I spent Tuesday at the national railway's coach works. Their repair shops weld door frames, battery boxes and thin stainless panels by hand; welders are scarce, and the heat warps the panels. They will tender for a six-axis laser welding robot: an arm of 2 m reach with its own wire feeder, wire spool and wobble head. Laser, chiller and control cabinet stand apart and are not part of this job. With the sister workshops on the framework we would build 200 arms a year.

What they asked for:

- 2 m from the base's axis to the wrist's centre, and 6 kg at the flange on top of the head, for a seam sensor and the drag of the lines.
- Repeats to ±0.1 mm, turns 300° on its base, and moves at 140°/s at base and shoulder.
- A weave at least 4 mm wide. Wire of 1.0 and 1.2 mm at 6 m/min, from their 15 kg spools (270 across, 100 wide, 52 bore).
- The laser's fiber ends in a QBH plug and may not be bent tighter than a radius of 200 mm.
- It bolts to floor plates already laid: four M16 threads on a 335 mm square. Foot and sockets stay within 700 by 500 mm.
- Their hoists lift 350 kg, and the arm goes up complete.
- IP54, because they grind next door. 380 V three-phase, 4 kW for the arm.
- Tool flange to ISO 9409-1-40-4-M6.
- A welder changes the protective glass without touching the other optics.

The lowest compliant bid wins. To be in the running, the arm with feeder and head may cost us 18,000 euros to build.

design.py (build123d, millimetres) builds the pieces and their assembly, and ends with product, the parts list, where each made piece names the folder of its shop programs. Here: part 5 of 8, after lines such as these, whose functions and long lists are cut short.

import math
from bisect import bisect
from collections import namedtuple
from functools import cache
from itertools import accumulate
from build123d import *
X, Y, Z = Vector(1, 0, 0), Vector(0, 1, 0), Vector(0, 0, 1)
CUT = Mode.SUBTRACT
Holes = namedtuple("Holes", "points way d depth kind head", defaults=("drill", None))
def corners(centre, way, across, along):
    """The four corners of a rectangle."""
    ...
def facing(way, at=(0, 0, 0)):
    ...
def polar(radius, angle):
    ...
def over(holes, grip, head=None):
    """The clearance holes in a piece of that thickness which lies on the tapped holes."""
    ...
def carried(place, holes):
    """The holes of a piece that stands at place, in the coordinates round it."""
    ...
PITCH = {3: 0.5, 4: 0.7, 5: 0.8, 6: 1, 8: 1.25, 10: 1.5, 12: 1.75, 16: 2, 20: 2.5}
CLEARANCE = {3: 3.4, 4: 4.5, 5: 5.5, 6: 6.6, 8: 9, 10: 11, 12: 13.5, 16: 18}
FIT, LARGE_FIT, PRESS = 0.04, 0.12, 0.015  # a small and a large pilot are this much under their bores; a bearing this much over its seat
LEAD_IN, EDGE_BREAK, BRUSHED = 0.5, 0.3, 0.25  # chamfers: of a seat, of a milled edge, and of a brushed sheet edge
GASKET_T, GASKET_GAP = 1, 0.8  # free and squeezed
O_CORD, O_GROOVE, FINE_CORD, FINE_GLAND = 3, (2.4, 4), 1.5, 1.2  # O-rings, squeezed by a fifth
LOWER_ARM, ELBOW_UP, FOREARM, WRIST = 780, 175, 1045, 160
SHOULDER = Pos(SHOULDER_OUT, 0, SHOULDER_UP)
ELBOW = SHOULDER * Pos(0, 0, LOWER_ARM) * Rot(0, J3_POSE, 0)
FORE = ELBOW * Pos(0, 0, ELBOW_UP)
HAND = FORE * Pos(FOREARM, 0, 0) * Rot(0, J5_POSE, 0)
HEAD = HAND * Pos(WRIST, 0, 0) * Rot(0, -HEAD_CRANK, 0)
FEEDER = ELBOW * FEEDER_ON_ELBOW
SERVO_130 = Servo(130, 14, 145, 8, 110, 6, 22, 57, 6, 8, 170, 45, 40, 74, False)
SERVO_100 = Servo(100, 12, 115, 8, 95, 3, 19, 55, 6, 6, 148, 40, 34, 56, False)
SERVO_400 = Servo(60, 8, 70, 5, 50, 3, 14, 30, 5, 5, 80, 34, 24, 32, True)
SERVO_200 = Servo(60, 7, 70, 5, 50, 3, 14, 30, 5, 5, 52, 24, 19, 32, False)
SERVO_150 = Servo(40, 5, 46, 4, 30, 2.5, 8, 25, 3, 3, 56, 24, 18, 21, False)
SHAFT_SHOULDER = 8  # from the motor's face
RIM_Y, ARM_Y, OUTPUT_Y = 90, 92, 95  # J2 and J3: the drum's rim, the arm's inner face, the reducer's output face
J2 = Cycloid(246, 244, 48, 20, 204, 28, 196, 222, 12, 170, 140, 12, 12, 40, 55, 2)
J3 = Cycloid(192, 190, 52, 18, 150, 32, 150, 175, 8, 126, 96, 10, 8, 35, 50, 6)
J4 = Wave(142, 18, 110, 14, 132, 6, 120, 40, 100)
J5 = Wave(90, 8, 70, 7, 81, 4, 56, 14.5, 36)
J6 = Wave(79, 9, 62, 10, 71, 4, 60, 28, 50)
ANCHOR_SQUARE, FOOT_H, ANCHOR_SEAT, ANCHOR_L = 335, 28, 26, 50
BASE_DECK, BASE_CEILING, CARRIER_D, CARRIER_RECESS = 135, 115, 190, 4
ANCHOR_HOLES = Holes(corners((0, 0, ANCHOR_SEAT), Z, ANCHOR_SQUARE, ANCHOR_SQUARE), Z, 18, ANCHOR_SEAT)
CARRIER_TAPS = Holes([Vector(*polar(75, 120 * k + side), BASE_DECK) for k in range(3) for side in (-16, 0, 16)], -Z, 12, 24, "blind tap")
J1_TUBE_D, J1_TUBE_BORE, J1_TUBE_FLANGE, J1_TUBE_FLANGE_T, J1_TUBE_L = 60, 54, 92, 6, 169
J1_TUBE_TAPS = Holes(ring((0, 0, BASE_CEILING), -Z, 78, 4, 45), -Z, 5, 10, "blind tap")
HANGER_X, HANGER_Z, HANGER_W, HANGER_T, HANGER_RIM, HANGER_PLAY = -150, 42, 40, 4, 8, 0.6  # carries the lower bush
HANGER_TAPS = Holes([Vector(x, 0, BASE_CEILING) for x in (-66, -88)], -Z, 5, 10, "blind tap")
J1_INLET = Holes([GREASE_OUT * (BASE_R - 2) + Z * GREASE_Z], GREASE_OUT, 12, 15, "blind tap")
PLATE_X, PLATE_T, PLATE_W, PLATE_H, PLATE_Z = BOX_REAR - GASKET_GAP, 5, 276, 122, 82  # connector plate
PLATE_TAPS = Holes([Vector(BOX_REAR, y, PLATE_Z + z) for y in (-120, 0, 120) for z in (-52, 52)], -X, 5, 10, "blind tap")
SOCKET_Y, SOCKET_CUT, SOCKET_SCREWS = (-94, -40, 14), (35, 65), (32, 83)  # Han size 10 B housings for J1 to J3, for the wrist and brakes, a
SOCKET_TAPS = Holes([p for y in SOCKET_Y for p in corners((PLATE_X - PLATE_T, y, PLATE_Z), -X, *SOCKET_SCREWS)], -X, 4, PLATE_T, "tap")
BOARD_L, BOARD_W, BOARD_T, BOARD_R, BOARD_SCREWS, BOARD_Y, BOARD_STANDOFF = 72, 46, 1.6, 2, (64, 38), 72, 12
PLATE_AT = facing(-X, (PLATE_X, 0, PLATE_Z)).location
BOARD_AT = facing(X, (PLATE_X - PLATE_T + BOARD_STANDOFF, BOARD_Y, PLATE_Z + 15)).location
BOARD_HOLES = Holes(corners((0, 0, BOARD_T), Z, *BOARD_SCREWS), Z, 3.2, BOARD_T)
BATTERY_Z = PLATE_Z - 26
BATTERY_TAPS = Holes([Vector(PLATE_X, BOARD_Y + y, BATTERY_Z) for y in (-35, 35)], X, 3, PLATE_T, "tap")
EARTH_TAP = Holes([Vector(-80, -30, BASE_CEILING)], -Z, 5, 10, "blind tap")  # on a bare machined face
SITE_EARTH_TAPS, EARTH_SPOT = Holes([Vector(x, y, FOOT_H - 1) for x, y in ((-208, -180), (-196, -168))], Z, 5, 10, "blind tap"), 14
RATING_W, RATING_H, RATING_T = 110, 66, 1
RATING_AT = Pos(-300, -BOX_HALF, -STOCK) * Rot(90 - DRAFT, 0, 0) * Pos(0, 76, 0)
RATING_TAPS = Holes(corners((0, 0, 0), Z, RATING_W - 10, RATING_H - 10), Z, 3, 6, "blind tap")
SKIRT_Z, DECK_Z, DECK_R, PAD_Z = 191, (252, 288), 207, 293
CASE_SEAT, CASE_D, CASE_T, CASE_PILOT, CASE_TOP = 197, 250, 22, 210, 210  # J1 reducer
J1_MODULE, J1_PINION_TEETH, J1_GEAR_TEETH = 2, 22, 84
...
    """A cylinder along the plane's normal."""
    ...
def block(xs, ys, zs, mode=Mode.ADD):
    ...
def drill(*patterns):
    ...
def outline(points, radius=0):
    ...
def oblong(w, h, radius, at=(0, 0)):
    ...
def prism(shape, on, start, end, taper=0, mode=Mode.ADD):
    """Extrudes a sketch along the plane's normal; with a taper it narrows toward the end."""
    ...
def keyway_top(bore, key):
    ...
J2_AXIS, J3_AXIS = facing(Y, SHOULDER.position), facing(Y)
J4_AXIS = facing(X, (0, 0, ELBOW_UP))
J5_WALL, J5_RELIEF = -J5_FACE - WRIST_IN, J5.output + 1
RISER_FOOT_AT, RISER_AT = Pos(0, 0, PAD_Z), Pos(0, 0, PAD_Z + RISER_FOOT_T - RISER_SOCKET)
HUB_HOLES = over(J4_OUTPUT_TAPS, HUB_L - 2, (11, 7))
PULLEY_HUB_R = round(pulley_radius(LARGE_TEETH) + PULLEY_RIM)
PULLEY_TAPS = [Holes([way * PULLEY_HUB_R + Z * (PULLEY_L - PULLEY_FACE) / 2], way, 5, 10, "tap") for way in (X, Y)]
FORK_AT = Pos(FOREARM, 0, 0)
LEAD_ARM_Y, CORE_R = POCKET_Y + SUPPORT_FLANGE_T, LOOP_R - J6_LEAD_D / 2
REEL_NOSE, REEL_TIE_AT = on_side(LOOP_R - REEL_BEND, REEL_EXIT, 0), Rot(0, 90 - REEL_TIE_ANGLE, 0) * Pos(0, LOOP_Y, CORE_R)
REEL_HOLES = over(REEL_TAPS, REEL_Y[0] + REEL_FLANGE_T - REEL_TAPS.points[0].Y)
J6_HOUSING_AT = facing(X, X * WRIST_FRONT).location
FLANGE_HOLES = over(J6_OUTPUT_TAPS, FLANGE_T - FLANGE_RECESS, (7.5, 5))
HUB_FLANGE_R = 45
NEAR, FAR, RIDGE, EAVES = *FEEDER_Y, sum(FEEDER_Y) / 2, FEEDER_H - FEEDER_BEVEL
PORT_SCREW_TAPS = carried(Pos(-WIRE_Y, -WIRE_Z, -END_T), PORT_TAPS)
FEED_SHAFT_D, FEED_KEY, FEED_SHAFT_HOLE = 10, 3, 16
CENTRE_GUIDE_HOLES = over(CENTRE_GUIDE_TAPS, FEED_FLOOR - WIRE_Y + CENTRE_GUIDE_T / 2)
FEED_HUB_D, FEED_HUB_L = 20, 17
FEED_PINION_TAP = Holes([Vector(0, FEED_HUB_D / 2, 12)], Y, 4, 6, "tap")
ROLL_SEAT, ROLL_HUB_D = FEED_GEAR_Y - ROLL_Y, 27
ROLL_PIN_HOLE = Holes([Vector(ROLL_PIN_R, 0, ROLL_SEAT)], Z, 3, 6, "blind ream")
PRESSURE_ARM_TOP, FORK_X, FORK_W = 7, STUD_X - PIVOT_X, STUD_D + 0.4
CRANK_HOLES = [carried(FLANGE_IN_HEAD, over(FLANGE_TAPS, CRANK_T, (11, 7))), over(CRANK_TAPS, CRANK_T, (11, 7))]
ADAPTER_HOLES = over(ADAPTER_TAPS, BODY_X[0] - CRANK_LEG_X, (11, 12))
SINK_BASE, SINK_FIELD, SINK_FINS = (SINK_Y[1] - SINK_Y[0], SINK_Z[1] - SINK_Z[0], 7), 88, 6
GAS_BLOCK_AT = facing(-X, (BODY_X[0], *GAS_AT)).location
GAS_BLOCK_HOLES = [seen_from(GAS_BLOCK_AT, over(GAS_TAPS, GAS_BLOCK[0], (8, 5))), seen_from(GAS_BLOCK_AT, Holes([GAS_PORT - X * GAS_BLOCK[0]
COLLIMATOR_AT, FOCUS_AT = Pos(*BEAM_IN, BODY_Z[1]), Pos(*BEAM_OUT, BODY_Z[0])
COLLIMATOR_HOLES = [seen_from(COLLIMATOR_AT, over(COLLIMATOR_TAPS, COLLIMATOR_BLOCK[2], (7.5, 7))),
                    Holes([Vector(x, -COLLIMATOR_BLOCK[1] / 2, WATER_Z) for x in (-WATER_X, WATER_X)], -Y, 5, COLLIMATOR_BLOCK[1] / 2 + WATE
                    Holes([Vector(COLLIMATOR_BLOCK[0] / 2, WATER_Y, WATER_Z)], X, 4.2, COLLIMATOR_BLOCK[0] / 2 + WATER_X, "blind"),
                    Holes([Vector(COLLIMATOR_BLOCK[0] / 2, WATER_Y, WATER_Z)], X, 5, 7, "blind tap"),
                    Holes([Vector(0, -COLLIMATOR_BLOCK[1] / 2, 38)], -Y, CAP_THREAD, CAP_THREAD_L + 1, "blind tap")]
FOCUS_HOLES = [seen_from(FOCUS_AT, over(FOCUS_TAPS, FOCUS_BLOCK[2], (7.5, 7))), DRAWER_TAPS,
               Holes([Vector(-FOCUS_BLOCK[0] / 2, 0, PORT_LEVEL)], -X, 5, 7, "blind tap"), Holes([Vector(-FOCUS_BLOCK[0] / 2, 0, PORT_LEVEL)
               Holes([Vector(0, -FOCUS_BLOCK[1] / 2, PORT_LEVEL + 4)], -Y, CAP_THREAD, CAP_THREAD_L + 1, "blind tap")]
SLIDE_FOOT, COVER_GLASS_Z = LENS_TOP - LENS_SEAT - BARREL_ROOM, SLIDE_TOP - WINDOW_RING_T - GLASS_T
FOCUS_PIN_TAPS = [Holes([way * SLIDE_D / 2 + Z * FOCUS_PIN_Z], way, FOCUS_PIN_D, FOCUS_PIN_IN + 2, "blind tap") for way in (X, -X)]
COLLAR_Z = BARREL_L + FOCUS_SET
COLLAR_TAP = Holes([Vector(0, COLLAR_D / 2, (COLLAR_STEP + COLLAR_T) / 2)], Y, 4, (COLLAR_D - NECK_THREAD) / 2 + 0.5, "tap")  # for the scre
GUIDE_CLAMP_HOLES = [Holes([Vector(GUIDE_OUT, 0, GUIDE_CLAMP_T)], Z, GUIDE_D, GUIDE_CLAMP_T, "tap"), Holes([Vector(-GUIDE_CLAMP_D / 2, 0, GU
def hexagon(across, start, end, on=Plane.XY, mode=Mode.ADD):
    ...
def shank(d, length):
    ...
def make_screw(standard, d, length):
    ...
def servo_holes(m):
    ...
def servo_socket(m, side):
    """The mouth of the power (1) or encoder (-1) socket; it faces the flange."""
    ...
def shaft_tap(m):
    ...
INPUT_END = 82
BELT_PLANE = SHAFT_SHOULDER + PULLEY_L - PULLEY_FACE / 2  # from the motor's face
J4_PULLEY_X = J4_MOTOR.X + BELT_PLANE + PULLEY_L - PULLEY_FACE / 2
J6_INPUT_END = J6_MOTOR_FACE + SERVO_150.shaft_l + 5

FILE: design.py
def make_lead_tie():  # drawn tight round the two J6 leads and the strip that they lie on
    r, t = J6_LEAD_D / 2, LEAD_TIE_T
    with BuildPart() as tie:
        with BuildSketch(Plane.YZ), Locations((0, r - LEAD_BRACKET_T / 2)):
            RectangleRounded(4 * r + 2 * t, 2 * r + LEAD_BRACKET_T + 2 * t, t)
            Rectangle(4 * r, 2 * r + LEAD_BRACKET_T, mode=CUT)
        extrude(amount=LEAD_TIE_W / 2, both=True)
        block((-LEAD_TIE_HEAD / 2, LEAD_TIE_HEAD / 2), (-2 * r - LEAD_TIE_HEAD, -2 * r), (t, t + LEAD_TIE_HEAD))
    return tie.part


def make_lock_nut():
    with BuildPart() as nut:
        hexagon(19, 0, 4)
        rod(PLUG_D, 0, 4, mode=CUT)
    return nut.part


SOCKET_FLANGE, SOCKET_BACK = 4, 18


def make_base_socket():
    with BuildPart() as socket:
        extrude(oblong(43.4, 93, 4), SOCKET_FLANGE)
        prism(oblong(43, 73, 5), Plane.XY, SOCKET_FLANGE, 29)
        prism(oblong(34, 58, 3), Plane.XY, 12, 29, mode=CUT)
        prism(oblong(SOCKET_CUT[0] - 2, SOCKET_CUT[1] - 2, 3), Plane.XY, -SOCKET_BACK, 0)
        drill(Holes(corners((0, 0, SOCKET_FLANGE), Z, *SOCKET_SCREWS), Z, CLEARANCE[4], SOCKET_FLANGE))
    return socket.part


def make_module(size, screws, d):
    """A potted unit with an ear at each end."""
    with BuildPart() as module:
        extrude(oblong(screws + 9, 14, 3), 3)
        extrude(oblong(*size[:2], 3), size[2])
        drill(Holes([Vector(x, 0, 3) for x in (-screws / 2, screws / 2)], Z, CLEARANCE[d], 3))
    return module.part


BLOCK_SIZE = (60, 44, 30)


def make_plug_block():
    with BuildPart() as plugs:
        prism(oblong(*BLOCK_SIZE[:2], 6), Plane.XY, -BLOCK_SIZE[2], 0)
        drill(BLOCK_TAPS)
    return plugs.part


def make_clinch_nut():
    with BuildPart() as nut:
        turned([(2.5, -0.9), (CLINCH_HOLE / 2, -0.9), (CLINCH_HOLE / 2, 0), (4.35, 0), (4.35, 2), (2.5, 2)])
    return nut.part


HUB_THREAD = 48

def make_hub_spindle():
    with BuildPart() as spindle:
        turned([(0, 0), (35, 0), (35, SPINDLE_L - DISC_TAPS.depth), (61, SPINDLE_L - DISC_TAPS.depth), (61, SPINDLE_L), (10, SPINDLE_L), (10, HUB_FLANGE + SPOOL_W - 6), (11.5, HUB_FLANGE + SPOOL_W - 6), (11.5, HUB_FLANGE + SPOOL_W), (0, HUB_FLANGE + SPOOL_W)])
        drill(SPINDLE_TAPS, DISC_TAPS)
    return spindle.part


def make_spool_hub():
    end, r = HUB_FLANGE + SPOOL_W, SPOOL_BORE / 2 - 0.25
    with BuildPart() as hub:
        turned([(10.05, HUB_FLANGE - 5), (HUB_FLANGE_R, HUB_FLANGE - 5), (HUB_FLANGE_R, HUB_FLANGE), (r, HUB_FLANGE), (r, end - 2), (HUB_THREAD / 2, end - 2), (HUB_THREAD / 2, end + 20), (16, end + 20), (16, end - 6), (10.05, end - 6)])
    return hub.part


def make_spool_nut():
    with BuildPart() as nut:
        with BuildSketch(Plane.XY.offset(14)):
            Circle(40)
            with PolarLocations(46, 8):
                Circle(11, mode=CUT)
        extrude(amount=20)
        rod(66, 0, 14)
        rod(HUB_THREAD, 0, 24, mode=CUT)
        rod(44, 32, 34, mode=CUT)
    return nut.part


def make_wire_spool():  # EN ISO 544, 270 across
    r = SPOOL_D / 2
    with BuildPart() as spool:
        turned([(SPOOL_BORE / 2, 0), (r, 0), (r, 6), (r - 22, 6), (r - 22, SPOOL_W - 8), (r, SPOOL_W - 8), (r, SPOOL_W), (r - 4, SPOOL_W), (r - 4, SPOOL_W - 4), (70, SPOOL_W - 4), (70, SPOOL_W), (66, SPOOL_W),
                (66, SPOOL_W - 30), (36, SPOOL_W - 30), (36, SPOOL_W), (SPOOL_BORE / 2, SPOOL_W)])
        with Locations((0, 0, SPOOL_W - 2.5)), PolarLocations((r + 66) / 2, 18):
            Box(r - 70, 2.5, 4)
    return spool.part


HINGE_AXIS = Vector(0, RIDGE, FEEDER_H + HINGE_KNUCKLE / 2)


def make_hinge_leaf(side):
    on, third = facing(X, HINGE_AXIS), HINGE_L / 6
    with BuildPart() as leaf:
        block((-HINGE_L / 2, HINGE_L / 2), (RIDGE + side * 3, RIDGE + side * (HINGE_LEAF + 2)), (FEEDER_H, FEEDER_H + 1))
        for start, end in ([(-HINGE_L / 2, -third - 0.1), (third + 0.1, HINGE_L / 2)] if side > 0 else [(-third, third)]):
            rod(HINGE_KNUCKLE, start, end, on)
            block((start, end), (RIDGE, RIDGE + side * 4), (FEEDER_H + 0.05, FEEDER_H + 1))
        rod(2.4 if side > 0 else 2.5, -HINGE_L / 2, HINGE_L / 2, on, Mode.ADD if side > 0 else CUT)
    return leaf.part


LATCH_AT = facing(-Y, (0, NEAR, LATCH_Z)).location


def make_latch_body():
    w, h = LATCH_CUT[0] / 2 - 0.1, LATCH_CUT[1] / 2 - 0.1
    with BuildPart() as body:
        prism(oblong(2 * w, 2 * h, 3), Plane.XY, -10, 3)
        block((-w - 4, w + 4), (4 - h, h - 4), (-FEEDER_T - 2, -FEEDER_T))
        prism(outline([(-w - 0.6, 0), (w + 0.6, 0), (w - 0.2, 2.8), (0.2 - w, 2.8)]), Plane.XZ, -8, 8)
        prism(oblong(2 * w - 3, 2 * h - 6, 1), Plane.XY, 1.2, 3, mode=CUT)
        block((-9.1, 9.1), (-18, 6 + LATCH_THROW), (-8.1, 3), CUT)
        block((-7.1, 7.1), (-h, 0), (-8.1, -FEEDER_T - 0.1), CUT)
    return body.part


def make_latch_slider():
    tip, face = SILL_H - 4 - LATCH_Z, -FEEDER_T - 0.2
    with BuildPart() as slider:
        block((-9, 9), (-18, 6), (-8, 1))
        prism(outline([(0, face), (tip, face), (tip, face - 0.5), (tip + 4.5, -8), (0, -8)]), facing(X), -7, 7)  # its ramp rides over the sill
        block((-7, 7), (-15, 0), (-1, 1), CUT)
    return slider.part


def make_feed_motor():
    back = PARTITION_Y + PARTITION_T
    with BuildPart() as motor:
        prism(oblong(72, 82, 12, (0, ROLL_Z - 3)), Plane.XZ, -back, -back - 50)
        rod(60, ROLL_Z + 20, 214, facing(Z, (0, back + 36, 0)))
        rod(FEED_SHAFT_D + 0.1, back, back + 30.2, facing(Y, Z * ROLL_Z), CUT)
        drill(FEED_MOTOR_TAPS)
    return motor.part


def make_feed_shaft():
    with BuildPart() as shaft:
        rod(FEED_SHAFT_D - FIT / 2, FEED_GEAR_Y - PARTITION_Y - PARTITION_T - 30, FEED_HUB_L)
        block((0, keyway_top(FEED_SHAFT_D, FEED_KEY) - 0.2), (0.01 - FEED_KEY / 2, FEED_KEY / 2 - 0.01), (1, FEED_HUB_L - 1))
    return shaft.part


def make_shoulder_screw(d, shoulder, length, thread_l):  # ISO 7379
    with BuildPart() as screw:
        turned([*shank(d, thread_l), (shoulder / 2 - 0.02, 0), (shoulder / 2 - 0.02, length), (0.8 * shoulder, length), (0.8 * shoulder, length + 0.7 * shoulder), (0, length + 0.7 * shoulder)])
        hexagon(shoulder / 2, length + 1, length + shoulder, mode=CUT)
    return screw.part


def make_bored(d, length, profile, bore):
    """A turned fitting with a male thread and a way through."""
    with BuildPart() as part:
        turned([(bore / 2, -length), *shank(d, length)[1:], *profile, (bore / 2, profile[-1][1])])
    return part.part


def make_coupling(female=False):
    """A quick coupling whose collet grips a conduit's end: with an M10 stud, or with an M8 socket for the wire nozzle."""
    foot = [(GUIDE_D / 2, 0), (GUIDE_D / 2, -COUPLING_THREAD_L), (9, -COUPLING_THREAD_L)] if female else [(2, -COUPLING_THREAD_L), *shank(10, COUPLING_THREAD_L)[1:], (9, 0)]
    floor = COUPLING_L - COUPLING_SOCKET
    with BuildPart() as coupling:
        turned([(2, 0), *foot, (9, 14), (6, 16), (6, COUPLING_L), (CONDUIT_D / 2, COUPLING_L), (CONDUIT_D / 2, floor), (2, floor)])
    return coupling.part


def make_wire_guide():  # its tail encloses the wire as far as the conduit's coupling
    taps, (head_d, head_l), (funnel_d, funnel_l) = GUIDE_TAPS[0], WIRE_GUIDE_HEAD, WIRE_GUIDE_FUNNEL
    bore, tail, length, end = CENTRE_GUIDE_BORE / 2, WIRE_GUIDE_TAIL_D / 2, taps.depth + WIRE_GUIDE_NOSE, (FEEDER_L - FEED_PLATE[0]) / 2 - END_T - WIRE_GUIDE_PLAY
    with BuildPart() as guide:
        turned([(bore, -length), *shank(taps.d, length)[1:], (head_d / 2, 0), (head_d / 2, head_l), (tail, head_l), (tail, end), (funnel_d / 2, end), (bore, end - funnel_l)])
    return guide.part


def make_inlet_liner():  # its mouth is flared
    with BuildPart() as liner:
        turned([(1.5, 0.5 - COUPLING_THREAD_L), *shank(10, COUPLING_THREAD_L - 0.5)[1:], (LINER_D / 2, 0), (LINER_D / 2, LINER_L, 1), (7, LINER_L, 1.5), (1.5, -3, 16)])
    return liner.part


def make_focus_pin():  # ISO 2342
    with BuildPart() as pin:
        turned([*shank(FOCUS_PIN_D, FOCUS_PIN_IN), (FOCUS_PIN_D / 2, FOCUS_PIN_L - FOCUS_PIN_IN), (0, FOCUS_PIN_L - FOCUS_PIN_IN)])
        block((-0.3, 0.3), (-FOCUS_PIN_D, FOCUS_PIN_D), (FOCUS_PIN_L - FOCUS_PIN_IN - 1.2, FOCUS_PIN_L), CUT)
    return pin.part


def swivel(play=0):
    (stud_d, stud_top), (head_d, head_top) = GLIDE_STUD, GLIDE_HEAD
    return [(stud_d / 2 + play, GLIDE_FOOT[1]), (stud_d / 2 + play, stud_top - play), (head_d / 2 + play, stud_top - play), (head_d / 2 + play, head_top + play), (0, head_top + play)]


def make_guide_foot():
    with BuildPart() as foot:
        turned([(0, 0), (GLIDE_FOOT[0] / 2, 0), (GLIDE_FOOT[0] / 2, GLIDE_FOOT[1]), *swivel()])
        drill(GLIDE_TAPS)
    return foot.part


def make_sleeve_guide():  # a double trumpet
    half, throat = GLIDE_L / 2, GLIDE_OUT + GLIDE_D / 2
    mouth = throat + GLIDE_FLARE - math.sqrt(GLIDE_FLARE ** 2 - half ** 2)
    with BuildPart() as guide:
        with BuildSketch(Plane.XZ):
            with BuildLine():
                for out in (0, GLIDE_WALL):
                    ThreePointArc((-half, mouth + out), (0, throat + out), (half, mouth + out))
                for side in (-1, 1):
                    ThreePointArc((side * half, mouth), (side * (half + 0.4 * GLIDE_WALL), mouth + GLIDE_WALL / 2), (side * half, mouth + GLIDE_WALL))
            make_face()
        revolve(axis=Axis(Z * GLIDE_OUT, X))
        rod(GLIDE_HEAD[0] + 10, GLIDE_FOOT[1], GLIDE_OUT - GLIDE_D / 2 - 1.5)
        turned([(0, GLIDE_FOOT[1]), *swivel(0.05)], mode=CUT)
    return guide.part


def make_sleeve_clamp():
    with BuildPart() as clamp:
        block((-CLAMP_W / 2, CLAMP_W / 2), (-16, 16), (0, CLAMP_H))
        on = facing(X, Z * CLAMP_H)
        rod(CLAMP_D - 6, -CLAMP_W / 2, CLAMP_W / 2, on)
        for x in (-15, 15):
            rod(CLAMP_D, x - 5, x + 5, on)
        rod(SLEEVE_D, -CLAMP_W, CLAMP_W, on, CUT)
        add(make_clamp_band(), mode=CUT)
        drill(CLAMP_TAPS)
    return clamp.part


@cache
def make_clamp_band():  # with the housing of its worm
    with BuildPart() as band:
        on = facing(X, Z * CLAMP_H)
        rod(CLAMP_D - 6 + 2 * BAND_T, -BAND_W / 2, BAND_W / 2, on)
        rod(BAND_W - 1, -12, 8, facing(Z, (0, -CLAMP_D / 2, CLAMP_H - 4)))
        rod(CLAMP_D - 6, -CLAMP_W, CLAMP_W, on, CUT)
    return band.part


def make_galvo(reach):
    with BuildPart() as galvo:
        prism(oblong(GALVO_SCREWS + 9, GALVO_D + 2, 4), Plane.XY, -GALVO_FLANGE_T, 0)
        rod(GALVO_D - FIT, -22, reach + MIRROR_SPAN[0] - 4)
        rod(4.1, -6, reach, mode=CUT)
        drill(over(GALVO_TAPS, GALVO_FLANGE_T))
    return galvo.part


def make_galvo_shaft(reach):  # its clamp ends 12 short of the beam's middle
    root = reach + MIRROR_SPAN[0]
    with BuildPart() as shaft:
        rod(4, -5.9, root - 3)
        block((-7, 7), (-MIRROR_T - 2, 2), (root - 3, root + MIRROR_GRIP))
        block((-7, 7), (-MIRROR_T, 0), (root, reach), CUT)
    return shaft.part


def make_scan_mirror():
    with BuildPart() as mirror:
        prism(oblong(MIRROR_W, MIRROR_SPAN[1] - MIRROR_SPAN[0], 5, (0, sum(MIRROR_SPAN) / 2)), Plane.XZ, 0, MIRROR_T)
    return mirror.part


def make_mirror_cube():
    centre = Vector(BEAM_OUT[0], MIRROR_POCKET[2] - CUBE / 2, MIRROR_Z)
    with BuildPart() as cube:
        with Locations(centre):
            Box(CUBE, CUBE, CUBE)
        for way in (Z, -Z, -Y):
            rod(BEAM_D, CUBE / 2 - 1.5, CUBE, facing(way, centre), CUT)
        drill(CUBE_TAPS, CUBE_DOWELS)
    return cube.part


def make_elbow_fitting():
    with BuildPart() as fitting:
        turned([*shank(5, 4), (4, 0), (4, 10), (0, 10)])
        rod(11, -6, 24, facing(X, Z * 10))
        rod(4, -2, 24, facing(X, Z * 10), CUT)
        rod(2.6, -4, 10, mode=CUT)
    return fitting.part


def make_fiber_socket():  # QBH
    r, pilot, nose, screw = NECK_THREAD / 2, (SLIDE_D - FIT / 2) / 2, QBH_THREAD_L - QBH_PILOT_L, facing(-Y, Z * 32)
    with BuildPart() as socket:
        turned([(10, nose), (pilot - LEAD_IN, nose), (pilot, nose + LEAD_IN), (pilot, QBH_THREAD_L), (r, QBH_THREAD_L), (r, 0), (QBH_D / 2 - 1, 0), (QBH_D / 2, 1), (QBH_D / 2, QBH_L - 3), (QBH_D / 2 - 3, QBH_L), (10, QBH_L)])
        rod(6, QBH_D / 2 - 1, QBH_D / 2, screw, CUT)
        hexagon(2.5, QBH_D / 2 - 3, QBH_D / 2, screw, CUT)
    return socket.part


FIBER_PLUG_L = 140  # with its strain relief


def make_fiber_plug():  # QBH
    with BuildPart() as plug:
        turned([(0, -FIBER_IN), (10, -FIBER_IN), (10, 8), (12, 8), (12, 84), (13.5, 84), (13.5, 96), (9, 106), (6, FIBER_PLUG_L), (0, FIBER_PLUG_L)])
    return plug.part


def make_camera_mount():
    with BuildPart() as mount:
        extrude(oblong(54, 54, 6), 18)
        rod(C_MOUNT, 0, 6, mode=CUT)
    return mount.part


def make_camera():
    with BuildPart() as camera:
        extrude(oblong(56, 56, 6), 54)
        turned([(0, 54), (7, 54), (7, 66), (0, 66)])
    return camera.part


GOOSENECK_PATH = [(GOOSENECK_X, GAS_AT[0], BODY_Z[0] - 20), (182, -8, -262), (204, -42, -320), (246, -62, -349), (292, -70, -359), (325, -72, -342), (328, -74, -304), (297, -76, -264), (250, -78, -236),
                  (196, -80, -226), (147, -80, -231), (120, -78, -256), (124, -74, -294), (146, -70, -334)]


def make_gooseneck():
    end, way = Vector(GOOSENECK_PATH[-1]), Vector(0.5, 0, -0.87).normalized()
    with BuildPart() as neck:
        with BuildLine() as path:
            Spline(*GOOSENECK_PATH, tangents=(-Z, way))
        with BuildSketch(facing(Z, GOOSENECK_PATH[0])):
            Circle(4.5)
        sweep(path=path.line)
        turned([*shank(10, 9), (8, 0), (8, 12), (6, 14), (6, 24), (0, 24)], facing(-Z, (GOOSENECK_X, GAS_AT[0], BODY_Z[0])))
        turned([(0, -6), (9, -6), (10, 4), (19, 10), (19, 40), (15, 54), (10, 60), (6, 60), (6, 50), (0, 50)], facing(way, end))
    return neck.part


GUIDE_DROP, STICK_OUT = FOCUS_F + LENS_SEAT - LENS_T / 2 - FOCUS_BLOCK[2] - NOZZLE_TUBE_L + 1, 14  # from the clamp down to the focus; free wire


def make_wire_nozzle():  # is turned until it aims the wire at the spot, and held by its lock nut
    aim = Vector(-polar(1, GUIDE_AIM)[1], 0, -polar(1, GUIDE_AIM)[0])
    reach, lead = -GUIDE_OUT / aim.X, GUIDE_BEND * math.tan(math.radians(GUIDE_AIM / 2))
    knee = Vector(-GUIDE_OUT, 0, -GUIDE_DROP) - aim * reach
    length, leg = reach - lead - STICK_OUT, facing(aim, knee + aim * lead)
    with BuildPart() as guide:
        with BuildLine() as bend:
            TangentArc(knee + Z * lead, leg.origin, tangent=-Z)
        with BuildSketch(facing(Z, knee + Z * lead)):
            Circle(3)
            Circle(1, mode=CUT)
        sweep(path=bend.line)
        turned([(1, knee.Z + lead), (3, knee.Z + lead), (3, -28), (6, -28), (6, -GUIDE_SET), (GUIDE_D / 2, -GUIDE_SET), (GUIDE_D / 2, GUIDE_STUB), (2, GUIDE_STUB), (1, GUIDE_STUB - 8)])
        turned([(1, 0), (3, 0), (3, length - 26), (1.5, length - 14), (1.5, length), (0.7, length), (0.7, length - 14), (1, length - 16)], leg)
    return guide.part


# ================================================================ where things stand
FLOOR = Location()  # the face that the base stands on


def at(way, point, turn=0):
    return facing(way, point).location * Rot(0, 0, turn)


def mouths(place, holes, lift=0):
    return [place * at(holes.way, p + holes.way * lift) for p in holes.points]


J2_AT, J3_AT = J2_AXIS.location * Rot(0, 0, 90), ELBOW * J3_AXIS.location * Rot(0, 0, -90)
J4_AT, J6_AT = ELBOW * J4_AXIS.location * Pos(0, 0, J4_SEAT), HAND * J6_HOUSING_AT * Rot(0, 0, 90)
J1_MOTOR_AT, J2_MOTOR_AT, J3_MOTOR_AT = at(-Z, (J1_MOTOR_X, 0, PAD_Z), -90), J2_AT * Pos(0, 0, J2.motor_face), J3_AT * Pos(0, 0, J3.motor_face)
J4_MOTOR_AT, J5_MOTOR_AT, J6_MOTOR_AT = ELBOW * at(X, J4_MOTOR), FORE * at(-Y, (J5_MOTOR_X, J5_MOTOR_Y, 0)), J6_AT * Pos(0, 0, J6_MOTOR_FACE)
J1_ROTOR_AT, J5_INPUT_AT = at(-Z, J1_MOTOR_AT.position, 180 / J1_PINION_TEETH), FORE * at(-Y, (FOREARM, J5_MOTOR_Y, 0))
J4_PULLEY_AT = ELBOW * at(-X, (J4_PULLEY_X, 0, ELBOW_UP))
J4_CENTRES = math.hypot(J4_MOTOR.Y, ELBOW_UP - J4_MOTOR.Z)
J4_BELT_AT = J4_MOTOR_AT * Pos(0, 0, BELT_PLANE) * Rot(0, 0, math.degrees(math.atan2(ELBOW_UP - J4_MOTOR.Z, -J4_MOTOR.Y)))
PULLEY_SHAFTS = [J4_MOTOR_AT, J5_MOTOR_AT, J5_INPUT_AT]
J6_UNIT_AT = HAND * J6_HOUSING_AT * Pos(0, 0, J6_SEAT)
FEED_PINION_AT = FEEDER * at(-Y, (0, FEED_GEAR_Y, ROLL_Z))
ROLL_AT = [FEEDER * at(-Y, (x, FEED_GEAR_Y, ROLL_Z), 180 / FEED_GEAR_TEETH) for x in (-ROLL_X, ROLL_X)]
PRESSURE_AXLES = Holes([Vector(x, PRESSURE_Y - PRESSURE_ARM_T / 2, WIRE_Z + PRESSURE_BEARING[1] / 2) for x in (-ROLL_X, ROLL_X)], -Y, 8, PRESSURE_ARM_T, "tap")
STUD_AT = [FEEDER * Pos(x, PRESSURE_Y, STUD_Z) for x in (-STUD_X, STUD_X)]
FORK_TOP = PIVOT_Z + PRESSURE_ARM_TOP - STUD_Z
END_AT = [FEEDER * at(X, (x, 0, 0)) for x in (-FEEDER_L / 2, FEEDER_L / 2 - END_T)]
PORT_AT = [FEEDER * at(X * side, (side * FEEDER_L / 2, WIRE_Y, WIRE_Z)) for side in (-1, 1)]
SPOUT = HEAD * FOCUS_AT * Pos(0, 0, -FOCUS_BLOCK[2])
GUIDE_CLAMP_AT = SPOUT * Pos(0, 0, 1 - NOZZLE_TUBE_L) * Rot(0, 0, GUIDE_TURN)
COLLIMATOR_TOP = HEAD * COLLIMATOR_AT * Pos(0, 0, COLLIMATOR_BLOCK[2])
CAMERA_AT = HEAD * Pos(*BEAM_OUT, BODY_Z[1])
BATTERY_AT = at(X, (PLATE_X, BOARD_Y, BATTERY_Z))
DRIVER_AT = at(-Y, DRIVER)
SOCKET_AT = [PLATE_AT * Pos(y, 0, PLATE_T) for y in SOCKET_Y]
NECK_BUSH_AT, HEAD_BUSH_AT = at(-X, (NECK_WINDOW_X[0], 0, NECK_WINDOW_Z)), Pos(HEAD_SOCKET.X, HEAD_SOCKET.Y, MIRROR_POCKET[0])
J1_BUSH_AT, BASE_BUSH_AT = RISER_AT * Pos(0, 0, RISER_L), at(-X, (HANGER_X, 0, HANGER_Z))
WASHER_M6, WASHER_M8, WASHER_M16, END_WASHER = (6.4, 12, 1.6), (8.4, 16, 1.6), (17, 30, 3), (8.4, 32, 3)
MOUNT = Pos(0, 0, ANCHOR_L - WASHER_M16[2] - ANCHOR_SEAT)  # the anchor bolts go this deep into the site's floor plate; the product's zero is at their tips
ARM_PIN_L, HEAD_PIN_L, CUBE_PIN_L = 24, 12, 10
EARTH_LUG = (5.3, 10, 1.5)
LENS_AT = [COLLIMATOR_TOP * at(-Z, Z * LENS_TOP), HEAD * FOCUS_AT * Pos(0, 0, -LENS_SEAT)]
LEAD_BUSH_AT = ELBOW * at(-Y, J4_LEAD_HOLE.points[0] + Y * 2)
ON_GASKET, UNDER_COVER = Pos(0, 0, GASKET_GAP), Pos(0, 0, (GASKET_GAP - GASKET_T) / 2)
FORK_FACES = [FORE * at(Y * side, Y * side * FORK_Y) for side in (-1, 1)]
J2_COVER_AT, J3_COVER_AT = SHOULDER * at(-Y, Y * DRUM_NEAR, J2_COVER_TURN), ELBOW * at(-Y, Y * J3_DRUM_NEAR, J3_COVER_TURN)
J3_COVER_SCREWS = [J3_COVER_TAPS._replace(points=[p for k, p in enumerate(J3_COVER_TAPS.points) if (k == J3_TAB_SCREW) == tab]) for tab in (False, True)]
GLIDE_RING_AT = GLIDE_AT * Rot(0, 0, GLIDE_LEAN - 90)
NOZZLE_COUPLING_AT = GUIDE_CLAMP_AT * Pos(GUIDE_OUT, 0, GUIDE_STUB)
HEAD_SLEEVE_D, TIE_D, BUNDLE_R = 26, 4, 8
SLEEVE_END, ARCH = at(Vector(1, 0.35, 0.52).normalized(), (52, -48, 300)), at(Vector(1, 0.05, 0.42).normalized(), (178, -39, 364))  # over the head the lines leave the sleeve, and part behind the last tie
TIE_AT = [at(Vector(0, 0.12, 1).normalized(), (39, -102, 701)), at(Vector(-0.2, -0.03, 1).normalized(), (-44, -30, 1300)), ELBOW * at(Vector(0.72, 0.4, 0.56).normalized(), (1056, -70, 304)),
          *(FEEDER * place * at(X, (side * (CLAMP_W / 2 + TIE_D), 0, CLAMP_H)) for place, side in zip(CLAMP_AT, (-1, 1))), HEAD * ARCH]

PLACES = {
    "Anchor washer": mouths(FLOOR, ANCHOR_HOLES),
    "Board standoff": [BOARD_AT * Pos(p.X, p.Y, -BOARD_STANDOFF) for p in BOARD_HOLES.points],
    "Stop buffer": mouths(SHOULDER, BUFFER_TAPS),
    "Arm dowel": mouths(SHOULDER, ARM_DOWELS._replace(way=Y), 1 - J2_DOWEL.depth),
    "Zero plate": [SHOULDER * place for place in ZERO_PLATE_AT],
    **{name: [mouths(HEAD, holes, -HEAD_PIN_L / 2)[k] for holes in (CRANK_DOWELS, BODY_DOWELS._replace(way=X))] for k, name in enumerate(("Head dowel", "Head diamond pin"))},
    "Cube dowel": mouths(HEAD, CUBE_DOWELS._replace(way=-Y), CUBE_DOWELS.depth - 1 - CUBE_PIN_L),
    "Lifting eye M16": [Pos(p) * Rot(0, 0, turn) for p, turn in zip(EYE_TAPS.points, (10, 55))],
    "Arm cover": [SHOULDER * at(Y, (0, ARM_OUTER, z)) for z in (0, LOWER_ARM)],
    "Grommet": [SHOULDER * at(Y, (0, ARM_OUTER + ARM_COVER_T, z)) for z in (0, LOWER_ARM)] + [ELBOW * at(Y, ELBOW_GROMMET)],
    "Small pulley": [shaft * Pos(0, 0, SHAFT_SHOULDER) for shaft in PULLEY_SHAFTS],
    "Shaft washer": [shaft * Pos(0, 0, SHAFT_SHOULDER + PULLEY_L) for shaft in PULLEY_SHAFTS],
    "Forearm cover": [face * ON_GASKET for face in FORK_FACES],
    "Forearm gasket": [face * UNDER_COVER for face in FORK_FACES],
    "Lead tie": [*(FORE * FORK_AT * Pos(x, LOOP_Y, CORE_R) for x in SHELF_TIE_X), FORE * FORK_AT * at(Y, (ARM_TIE_X, LEAD_ARM_Y, 0)), HAND * REEL_TIE_AT],

    "Output O-ring": [SHOULDER * at(Y, (0, OUTPUT_Y - O_GROOVE[0] / 2, z)) for z in (0, LOWER_ARM)],
    "Earth lug": mouths(FLOOR, EARTH_TAP) + mouths(FLOOR, SITE_EARTH_TAPS) + mouths(SHOULDER, ARM_EARTH_TAP),
    "Lock nut": [FEEDER * at(-X * side, (side * (FEEDER_L / 2 - END_T), *spot)) for side in (-1, 1) for spot in (PLUG_YZ, BLANK_YZ)],
    **{name: [FEEDER * place for place in CLAMP_AT] for name in ("Sleeve clamp", "Clamp band")},
    "Clinch nut": mouths(FEEDER, CHANNEL_NUTS._replace(way=Z), FEEDER_T) + mouths(FEEDER, FOOT_NUTS._replace(way=-Z), FEEDER_T),
    "Feeder end": END_AT,
    "Port plate": PORT_AT,
    "Conduit coupling": [port * Pos(0, 0, PORT_PLATE_T) for port in PORT_AT] + mouths(SPOOL_AT * INLET_AT, INLET_THREAD),
    "Feeder socket": [FEEDER * at(X * side, (side * FEEDER_L / 2, *PLUG_YZ)) for side in (-1, 1)],
    "Blanking plug": [FEEDER * at(X * side, (side * FEEDER_L / 2, *BLANK_YZ)) for side in (-1, 1)],
    "Roll gear": ROLL_AT,
    "Roll bush": [roll * Pos(0, 0, z) for roll in ROLL_AT for z in (LEAD_IN - ROLL_THRUST, ROLL_SEAT + ROLL_W - ROLL_BUSH_L)],
    "Drive roll": [roll * Pos(0, 0, ROLL_SEAT) for roll in ROLL_AT],
    "Roll pin": [roll * Pos(ROLL_PIN_R, 0, ROLL_SEAT - ROLL_PIN_HOLE.depth) for roll in ROLL_AT],
    "Roll axle": mouths(FEEDER, ROLL_AXLE_TAPS),
    "Pressure arm": [FEEDER * Pos(side * PIVOT_X, PRESSURE_Y, PIVOT_Z) * Rot(0, 0, 90 - 90 * side) * Plane.XZ.location for side in (-1, 1)],
    "Arm pivot": mouths(FEEDER, PIVOT_TAPS),
    "Roll washer": mouths(FEEDER, PRESSURE_AXLES),
    "Pressure roll": mouths(FEEDER, PRESSURE_AXLES, WASHER_M8[2]),
    "Pressure stud": STUD_AT,
    "Spring washer": [place * Pos(0, 0, FORK_TOP) for place in STUD_AT],
    "Pressure spring": [place * Pos(0, 0, FORK_TOP + WASHER_M6[2]) for place in STUD_AT],
    "Pressure knob": [place * Pos(0, 0, FORK_TOP + WASHER_M6[2] + SPRING_L) for place in STUD_AT],
    "Wire guide": [place for taps in GUIDE_TAPS for place in mouths(FEEDER, taps)],
    "Port cap": mouths(HEAD * COLLIMATOR_AT, COLLIMATOR_HOLES[-1]) + mouths(HEAD * FOCUS_AT, FOCUS_HOLES[-1]),
    "Scan mirror": [HEAD * place * Rot(0, 0, turn) * Pos(0, 0, reach) for place, turn, reach in zip(GALVO_AT, MIRROR_TURN, GALVO_REACH)],
    "Lens O-ring": [lens * Pos(0, 0, LENS_T + FINE_GLAND / 2) for lens in LENS_AT],
    "Focus pin": [place for taps in FOCUS_PIN_TAPS for place in mouths(COLLIMATOR_TOP, taps)],
    "Protective window": [HEAD * FOCUS_AT * Pos(0, 0, GLASS_Z), COLLIMATOR_TOP * Pos(0, 0, COVER_GLASS_Z)],
    "Window ring": [HEAD * FOCUS_AT * Pos(0, 0, GLASS_Z + GLASS_T - WINDOW_RING_SQUEEZE / 2), COLLIMATOR_TOP * Pos(0, 0, COVER_GLASS_Z + GLASS_T)],
    "Elbow fitting": [*(place * Rot(0, 0, 60) for place in mouths(HEAD * COLLIMATOR_AT, COLLIMATOR_HOLES[1])), mouths(HEAD * FOCUS_AT, FOCUS_HOLES[2])[0],
                      mouths(HEAD * GAS_BLOCK_AT, GAS_BLOCK_HOLES[1])[0]],
}

Screws = namedtuple("Screws", "body standard d length places")


def fix(body, place, taps, grip, length, standard="ISO4762"):
    """Screws through that grip into a pattern, or a list of patterns, of tapped holes."""
    patterns = taps if isinstance(taps, list) else [taps]
    return Screws(body, standard, patterns[0].d, length, [p for holes in patterns for p in mouths(place, holes, grip)])


BUTTON, GRUB = "ISO7380", "ISO4026"  # cap screws are class 12.9; the output screws are tightened to 40 kN for M12, 35 kN for M10 and 12 kN for J5's M6, which their steel rings spread to under 110 MPa on the A356
SCREWS = {
    "Anchor bolt": fix("base", FLOOR, ANCHOR_HOLES._replace(d=16), WASHER_M16[2], ANCHOR_L),
    "J1 carrier screw": fix("base", FLOOR, CARRIER_TAPS, BASE_DECK - BASE_CEILING, 40),
    "J1 tube screw": fix("base", FLOOR, J1_TUBE_TAPS, J1_TUBE_FLANGE_T, 14),
    "J1 hanger screw": fix("base", FLOOR, HANGER_TAPS, HANGER_T, 12),
    "Connector plate screw": fix("base", FLOOR, PLATE_TAPS, GASKET_GAP + PLATE_T, 14),
    "Socket screw": fix("base", FLOOR, SOCKET_TAPS, SOCKET_FLANGE, 8),
    "Board screw": fix("base", BOARD_AT, BOARD_HOLES._replace(d=3), 0, 8),
    "Battery screw": fix("base", FLOOR, BATTERY_TAPS, 3, 6),
    "Earth screw": fix("base", FLOOR, [EARTH_TAP, SITE_EARTH_TAPS], EARTH_LUG[2], 10),
    "Base grease plug": fix("base", FLOOR, J1_INLET, 0, 12, GRUB),
    "Rating plate screw": fix("base", RATING_AT, RATING_TAPS, RATING_T, 6, BUTTON),
    "J1 case screw": fix("turret", FLOOR, CASE_TAPS, CASE_T, 35),
    "J1 motor screw": fix("turret", FLOOR, J1_MOTOR_TAPS, SERVO_130.flange, 25),
    "J1 riser screw": fix("turret", FLOOR, RISER_TAPS, RISER_FOOT_T, 20),
    "J2 case screw": fix("turret", FLOOR, J2_CASE_TAPS, J2.flange_t, 40),
    "J2 motor screw": fix("turret", FLOOR, J2_MOTOR_TAPS, SERVO_130.flange, 25),
    "J2 cover screw": fix("turret", FLOOR, J2_COVER_TAPS, GASKET_GAP + COVER_TAB_T, 12),
    "Turret grease plug": fix("turret", FLOOR, [J1_GREASE, J2_GREASE], 0, 8, GRUB),
    "Spool bracket screw": fix("turret", FLOOR, SPOOL_FOOT_TAPS, BRACKET_T, 16),
    "Spindle screw": fix("turret", SPOOL_AT, SPINDLE_TAPS, BRACKET_T, 20),
    "Guard screw": fix("turret", SPOOL_AT, DISC_TAPS, DISC_T, 12, BUTTON),
    "Inlet screw": fix("turret", SPOOL_AT * INLET_AT, INLET_TAPS, BRACKET_T, 14),
    "Sleeve guide screw": fix("turret", GLIDE_AT, GLIDE_TAPS, BRACKET_T, 12),
    "J1 pinion screw": fix("J1 rotor", J1_ROTOR_AT, shaft_tap(SERVO_130), SHAFT_SHOULDER + J1_PINION_L + END_WASHER[2] - SERVO_130.shaft_l, 20, BUTTON),
    "J2 input screw": fix("J2 rotor", J2_MOTOR_AT, shaft_tap(SERVO_130), INPUT_END - J2.motor_face - SERVO_130.shaft_l, 40),
    "J3 input screw": fix("J3 rotor", J3_MOTOR_AT, shaft_tap(SERVO_100), INPUT_END - J3.motor_face - SERVO_100.shaft_l, 35),
    "J2 output screw": fix("lower arm", SHOULDER, J2_OUTPUT_TAPS, ARM_FLOOR - OUTPUT_Y + CLAMP_RING_T, 40),
    "J3 output screw": fix("lower arm", SHOULDER, J3_OUTPUT_TAPS, ARM_FLOOR - OUTPUT_Y + CLAMP_RING_T, 40),
    "Arm cover screw": fix("lower arm", SHOULDER, ARM_COVER_TAPS, ARM_COVER_T, 10),
    "Arm grease plug": fix("lower arm", SHOULDER, ARM_GREASE, 0, 8, GRUB),
    "Earth screw for the arm": fix("lower arm", SHOULDER, ARM_EARTH_TAP, EARTH_LUG[2], 10),
    "Zero plate screw": fix("lower arm", SHOULDER, [carried(place, ZERO_PLATE_TAPS) for place in ZERO_PLATE_AT], ZERO_PLATE_T, 6, BUTTON),
    "J3 case screw": fix("elbow", ELBOW, J3_CASE_TAPS, J3.flange_t, 30),
    "J3 motor screw": fix("elbow", ELBOW, J3_MOTOR_TAPS, SERVO_100.flange, 22),
    "J3 cover screw": fix("elbow", ELBOW, J3_COVER_SCREWS[0], GASKET_GAP + COVER_TAB_T, 12),
    "J3 cover tab screw": fix("elbow", ELBOW, J3_COVER_SCREWS[1], GASKET_GAP + COVER_TAB_T + TAB_T, 14),
    "Elbow grease plug": fix("elbow", ELBOW, J3_GREASE, 0, 8, GRUB),
    "J4 case screw": fix("elbow", ELBOW, J4_CASE_TAPS, J4.flange_t, 30),
    "J4 motor screw": fix("elbow", J4_MOTOR_AT, servo_holes(SERVO_400), J4_WALL_T, 20),
    "Belt cap screw": fix("elbow", ELBOW * CAP_AT, CAP_TAPS, GASKET_GAP + CAP_T, 10),
    "J4 cover screw": fix("elbow", ELBOW * J4_COVER_AT, J4_COVER_TAPS, J4_COVER_T, 8, BUTTON),
    "Lid screw": fix("elbow", FEEDER, LID_TAPS, GASKET_GAP + LID_T, 10),
    "Plug block screw": fix("elbow", FEEDER * BLOCK_AT, BLOCK_TAPS, LID_T, 10),
    "Rail screw": fix("elbow", FEEDER, POST_TAPS, RAIL_T + CHANNEL_T, 25),
    "Channel screw": fix("elbow", FEEDER, CHANNEL_NUTS, CHANNEL_T, 8),
    "Clamp screw": fix("elbow", FEEDER, [carried(place, CLAMP_TAPS) for place in CLAMP_AT], RAIL_T, 14),
    "Port plate screw": fix("elbow", FLOOR, [carried(port, PORT_SCREW_TAPS) for port in PORT_AT], PORT_PLATE_T, 10, BUTTON),
    "Partition screw": fix("elbow", FEEDER, FOOT_NUTS, PARTITION_T, 8),
    "Feed motor screw": fix("elbow", FEEDER, FEED_MOTOR_TAPS, PARTITION_Y + PARTITION_T - FEED_FLOOR, 22),
    "Centre guide screw": fix("elbow", FEEDER, CENTRE_GUIDE_TAPS, CENTRE_GUIDE_HOLES.depth, 35),
    "Pressure roll screw": fix("elbow", FEEDER, PRESSURE_AXLES, WASHER_M8[2] + PRESSURE_BEARING[2], 20, BUTTON),
    "Feed pinion set screw": fix("feed rotor", FEED_PINION_AT, FEED_PINION_TAP, (FEED_SHAFT_D - FIT / 2 - FEED_HUB_D) / 2 + 5, 5, GRUB),
    "J4 pulley set screw": fix("J4 input", J4_PULLEY_AT, PULLEY_TAPS, (J4_INPUT_D - FIT) / 2 - J4_INPUT_FLAT + 8 - PULLEY_HUB_R, 8, GRUB),
    "Pulley screw": fix(None, FLOOR, [carried(shaft, shaft_tap(SERVO_400)) for shaft in PULLEY_SHAFTS], SHAFT_SHOULDER + PULLEY_L + WASHER_T - SERVO_400.shaft_l, 12, BUTTON),
    "J4 hub screw": fix("forearm", FORE * HUB_AT, J4_OUTPUT_TAPS, HUB_HOLES.depth - HUB_HOLES.head[1], 25),
    "J4 tube screw": fix("forearm", FORE * HUB_AT, J4_TUBE_TAPS, J4_TUBE_FLANGE_T, 12),
    "Forearm screw": fix("forearm", FORE * HUB_AT, HUB_TAPS, FORE_FLANGE_T, 25),
    "J5 case screw": fix("forearm", FORE, J5_CASE_TAPS, J5.flange_t, 14),
    "J5 support screw": fix("forearm", FORE, SUPPORT_TAPS, SUPPORT_FLANGE_T, 12),
    "J5 plate screw": fix("forearm", FORE, J5_PLATE_TAPS, J5_PLATE_T, 12),
    "J5 motor screw": fix("forearm", J5_MOTOR_AT, servo_holes(SERVO_200)._replace(d=SERVO_200.bolt, way=-Z), SERVO_200.flange, 12),
    "Forearm cover screw": fix("forearm", FORE, SIDE_TAPS, GASKET_GAP + SIDE_COVER_T, 10, BUTTON),
    "J5 output screw": fix("wrist", HAND, J5_OUTPUT_TAPS, J5_WALL + J5_RING_T, 16),
    "J5 reel screw": fix("wrist", HAND, REEL_TAPS, REEL_HOLES.depth, 45),
    "J6 housing screw": fix("wrist", HAND, WRIST_TAPS, SCALLOP_FLOOR, 25),
    "J6 case screw": fix("wrist", HAND * J6_HOUSING_AT, J6_CASE_TAPS, J6.flange_t, 16),
    "J6 motor screw": fix("wrist", HAND * J6_HOUSING_AT, J6_MOTOR_TAPS, SERVO_150.flange, 10),
    "J6 input screw": fix("J6 rotor", J6_MOTOR_AT, shaft_tap(SERVO_150), J6_INPUT_END - J6_MOTOR_FACE - SERVO_150.shaft_l, 12),
    "Flange screw": fix("tool", HAND * FLANGE_AT, J6_OUTPUT_TAPS, FLANGE_HOLES.depth - FLANGE_HOLES.head[1], 20),
    "Bracket screw": fix("tool", HAND * FLANGE_AT, FLANGE_TAPS, CRANK_T - CRANK_HOLES[0].head[1], 25),
    "Adapter screw": fix("tool", HEAD, CRANK_TAPS, CRANK_T - CRANK_HOLES[1].head[1], 30),
    "Head screw": fix("tool", HEAD, ADAPTER_TAPS, ADAPTER_HOLES.depth - ADAPTER_HOLES.head[1], 35),
    "Mirror cover screw": fix("tool", HEAD, HEAD_COVER_TAPS[0], GASKET_GAP + HEAD_COVER_T + RIB_H, 12, BUTTON),

    "Driver cover screw": fix("tool", HEAD, HEAD_COVER_TAPS[1], GASKET_GAP + HEAD_COVER_T, 10, BUTTON),
    "Heat sink screw": fix("tool", HEAD, SINK_TAPS, SINK_BASE[2], 12),
    "Driver screw": fix("tool", HEAD, DRIVER_TAPS, 3, 8),
    "Galvo screw": fix("tool", HEAD, [carried(place, GALVO_TAPS) for place in GALVO_AT], GALVO_FLANGE_T, 8),
    "Cube screw": fix("tool", HEAD, CUBE_TAPS, BODY_Y[1] - MIRROR_POCKET[2] - 6, 20),
    "Collimator screw": fix("tool", HEAD, COLLIMATOR_TAPS, COLLIMATOR_BLOCK[2] - 7, 60),
    "Focus block screw": fix("tool", HEAD, FOCUS_TAPS, FOCUS_BLOCK[2] - 7, 50),
    "Gas block screw": fix("tool", HEAD, GAS_TAPS, GAS_BLOCK[0] - 5, 20),
    "Drawer screw": fix("tool", HEAD * FOCUS_AT, DRAWER_TAPS, GASKET_GAP + DRAWER_FRONT[2], 12),
    "Water plug": fix("tool", HEAD * COLLIMATOR_AT, COLLIMATOR_HOLES[3], 0, 5, GRUB),
    "Focus lock screw": fix("tool", COLLIMATOR_TOP * Pos(0, 0, COLLAR_Z), COLLAR_TAP, (NECK_THREAD - COLLAR_D) / 2 + 5, 5, GRUB),
    "Guide set screw": fix("tool", GUIDE_CLAMP_AT, GUIDE_CLAMP_HOLES[1], NOZZLE_TUBE_D / 2 + 8 - GUIDE_CLAMP_D / 2, 8, GRUB),
}


def many(name, piece):
    return [MOUNT * place * piece for place in PLACES[name]]


def screws(name):
    row = SCREWS[name]
    return [MOUNT * place * make_screw(row.standard, row.d, row.length) for place in row.places]


# ================================================================ the product's tables
WHITE, BLACK, BEIGE, ORANGE, SILVER = "#eceded paint", "#17181b paint", "#b9bba6 paint", "#e8500f paint", "aluminium"
IRON, CAST_ALU, ALU, SHEET, PLATE = "ductile iron", "aluminium A356", "aluminium 6061-T6", "steel DC01", "mild steel S235"
SHEET_ALU, S355, CASE_STEEL, ACETAL = "aluminium 5052-H32", "structural steel S355", "case-hardening steel 16MnCr5", "acetal (POM)"
SERVOS = {  # name; grams of stator, rotor, brake and encoder
    "J1": (SERVO_130, "AC servo motor J1, 130 frame, 220 V 2 kW 9.55 N m, to 4500 rpm, 24 V brake 16 N m, 23-bit absolute encoder", (6800, 2600, 1700, 400)),
    "J2": (SERVO_130, "AC servo motor J2, 130 frame, 220 V 2 kW 9.55 N m, to 4500 rpm, 24 V brake 16 N m, 23-bit absolute encoder", (6800, 2600, 1700, 400)),
    "J3": (SERVO_100, "AC servo motor J3, 100 frame, 220 V 1.5 kW 4.9 N m, to 5000 rpm, 24 V brake 8 N m, 23-bit absolute encoder", (3600, 1200, 900, 300)),
    "J4": (SERVO_400, "AC servo motor J4, 60 frame, 220 V 400 W 1.27 N m, to 6000 rpm, 24 V brake 1.5 N m, 23-bit absolute encoder", (900, 300, 370, 90)),
    "J5": (SERVO_200, "AC servo motor J5, 60 frame, 220 V 200 W 0.64 N m, to 6000 rpm, 24 V brake 1.5 N m, 23-bit absolute encoder", (560, 200, 300, 80)),
    "J6": (SERVO_150, "AC servo motor J6, 40 frame, 220 V 150 W 0.48 N m, to 6000 rpm, 24 V brake 0.5 N m, 23-bit absolute encoder", (380, 110, 170, 50)),
}


def xyz(v):
    return [round(c, 4) for c in v]


def point(place, p=(0, 0, 0)):
    return xyz((MOUNT * place * Pos(p)).position)


def toward(place, way=Z):
    return xyz((place * Pos(way)).position - place.position)


def female(*patterns, pitch=None):
    return [{"male": False, "d": h.d, "pitch": pitch or PITCH[h.d], "from": xyz(p), "to": xyz(p - h.way * h.depth)} for h in patterns for p in h.points]


def thread(male, d, pitch, start, end):
    return [{"male": male, "d": d, "pitch": pitch, "from": [0, 0, start], "to": [0, 0, end]}]


def stud(d, length, pitch=None):
    return thread(True, d, pitch or PITCH[d], 0, -length)


def made(name, material, finish, **more):
    return {name: {"folder": name.lower().replace(" ", "_"), "material": material, "finish": finish, **more}}


def bought(name, what, finish=None, grams=None, material=None, **more):
    return {name: {"bought": what, **{key: value for key, value in (("finish", finish), ("grams", grams), ("material", material)) if value}, **more}}


def unit(what, finish, *parts):
    """The parts of one bought unit: name, grams, and its threads if it has any."""
    return {name: {"bought": what, "finish": finish, "grams": grams, **({"threads": threads[0]} if threads else {})} for name, grams, *threads in parts}


def screw_order(name, row):
    """Plugs are sealed; screws through ABS and acrylic, which thread lock would crack, have a patch; the earth screws and the anchor bolts go in dry."""
    lock = (" with thread sealant" if name.endswith("plug") else " with nylon patch" if name.startswith(("J2 cover", "J3 cover", "Guard"))
            else " with nylon tip" if name.startswith("Focus lock") else "" if name.startswith(("Anchor", "Earth")) else " with thread lock")
    return f"{row.standard} M{row.d}x{row.length}{lock}"


def servo(axis):
    m, what, grams = SERVOS[axis]
    return {**unit(what, BLACK, (f"{axis} motor stator", grams[0], *([female(servo_holes(m))] if m.tapped else [])), (f"{axis} brake", grams[2]), (f"{axis} encoder", grams[3])),
            **unit(what, "steel", (f"{axis} motor rotor", grams[1], female(shaft_tap(m))))}


def copies(*names):
    """Every copy of the pieces named; a name that ends in a number is one copy."""
    counts = {**{name: len(places) for name, places in PLACES.items()}, **{name: len(row.places) for name, row in SCREWS.items()}}
    return [copy for name in names for copy in ([name] if name.rpartition("-")[2].isdigit() else [f"{name}-{k + 1}" for k in range(counts.get(name, 1))])]


def body(name, *pieces):
    return {name: copies(*pieces, *(screw for screw, row in SCREWS.items() if row.body == name))}


def motor(axis):
    return f"{axis} motor stator", f"{axis} brake", f"{axis} encoder"


def hinge(name, on, moves, place, way, span=None, **more):
    return {"name": name, "type": "hinge", "on": on, "moves": moves, "at": point(place), "axis": toward(place, way), **({"range": span} if span else {}), **more}


def put(names, way=None, travel=60, place=FLOOR, **more):
    names = [names] if isinstance(names, str) else names
    return {"put": [copy for name in names for copy in ([name] if name[0] == "@" else copies(name))], **({"from": toward(place, way), "travel": travel} if way else {}), **more}


def along_axis(name, travel=60, only=None):
    """Steps for copies that go in along their own axis, one step for each direction."""
    places, steps = SCREWS[name].places if name in SCREWS else PLACES[name], {}
    for k, place in enumerate(places, 1):
        if not only or k in only:
            steps.setdefault(tuple(toward(place)), []).append(f"{name}-{k}")
    return [{"put": names, "from": list(way), "travel": SCREWS[name].length + 2 if name in SCREWS else travel} for way, names in steps.items()]


def from_aside(name, place, lift):
    """Steps for copies that come in toward the z axis of place, and then along their own axis."""
    spots = SCREWS[name].places if name in SCREWS else PLACES[name]
    outward = [(place.inverse() * spot).position for spot in spots]
    return [{"put": [f"{name}-{k}"], "path": [toward(spot, Z * lift), toward(place, Vector(p.X, p.Y).normalized() * 220)]} for k, (spot, p) in enumerate(zip(spots, outward), 1)]


def group(name, *steps):
    return {"group": name, "steps": [s for step in steps for s in (step if isinstance(step, list) else [step])]}


def moves(name, place, *path):
    return put(name, path=[toward(place, Vector(move)) for move in path])


def lead_end(m, side, face="back"):
    """Where a lead meets the power (1) or encoder (-1) socket, and its direction there."""
    mouth = servo_socket(m, side)
    return {"mouth": (*mouth, 0, 0, -1), "back": (mouth.X, mouth.Y, -m.stator, 0, 0, 1), "top": (mouth.X + m.frame / 16, mouth.Y, (mouth.Z - m.stator) / 2, -1, 0, 0)}[face]


def bend(start, way, toward, radius, sweep=90, step=30):
    """Points with their directions on a turn that leaves start along way."""
    turns = [polar(1, angle) for angle in range(0, sweep + 1, step)]
    return [(*(Vector(start) + (way * sin + toward * (1 - cos)) * radius), *(way * cos + toward * sin)) for cos, sin in turns]


def backward(points):
    return [(*p[:3], *(-c for c in p[3:])) for p in reversed(points)]
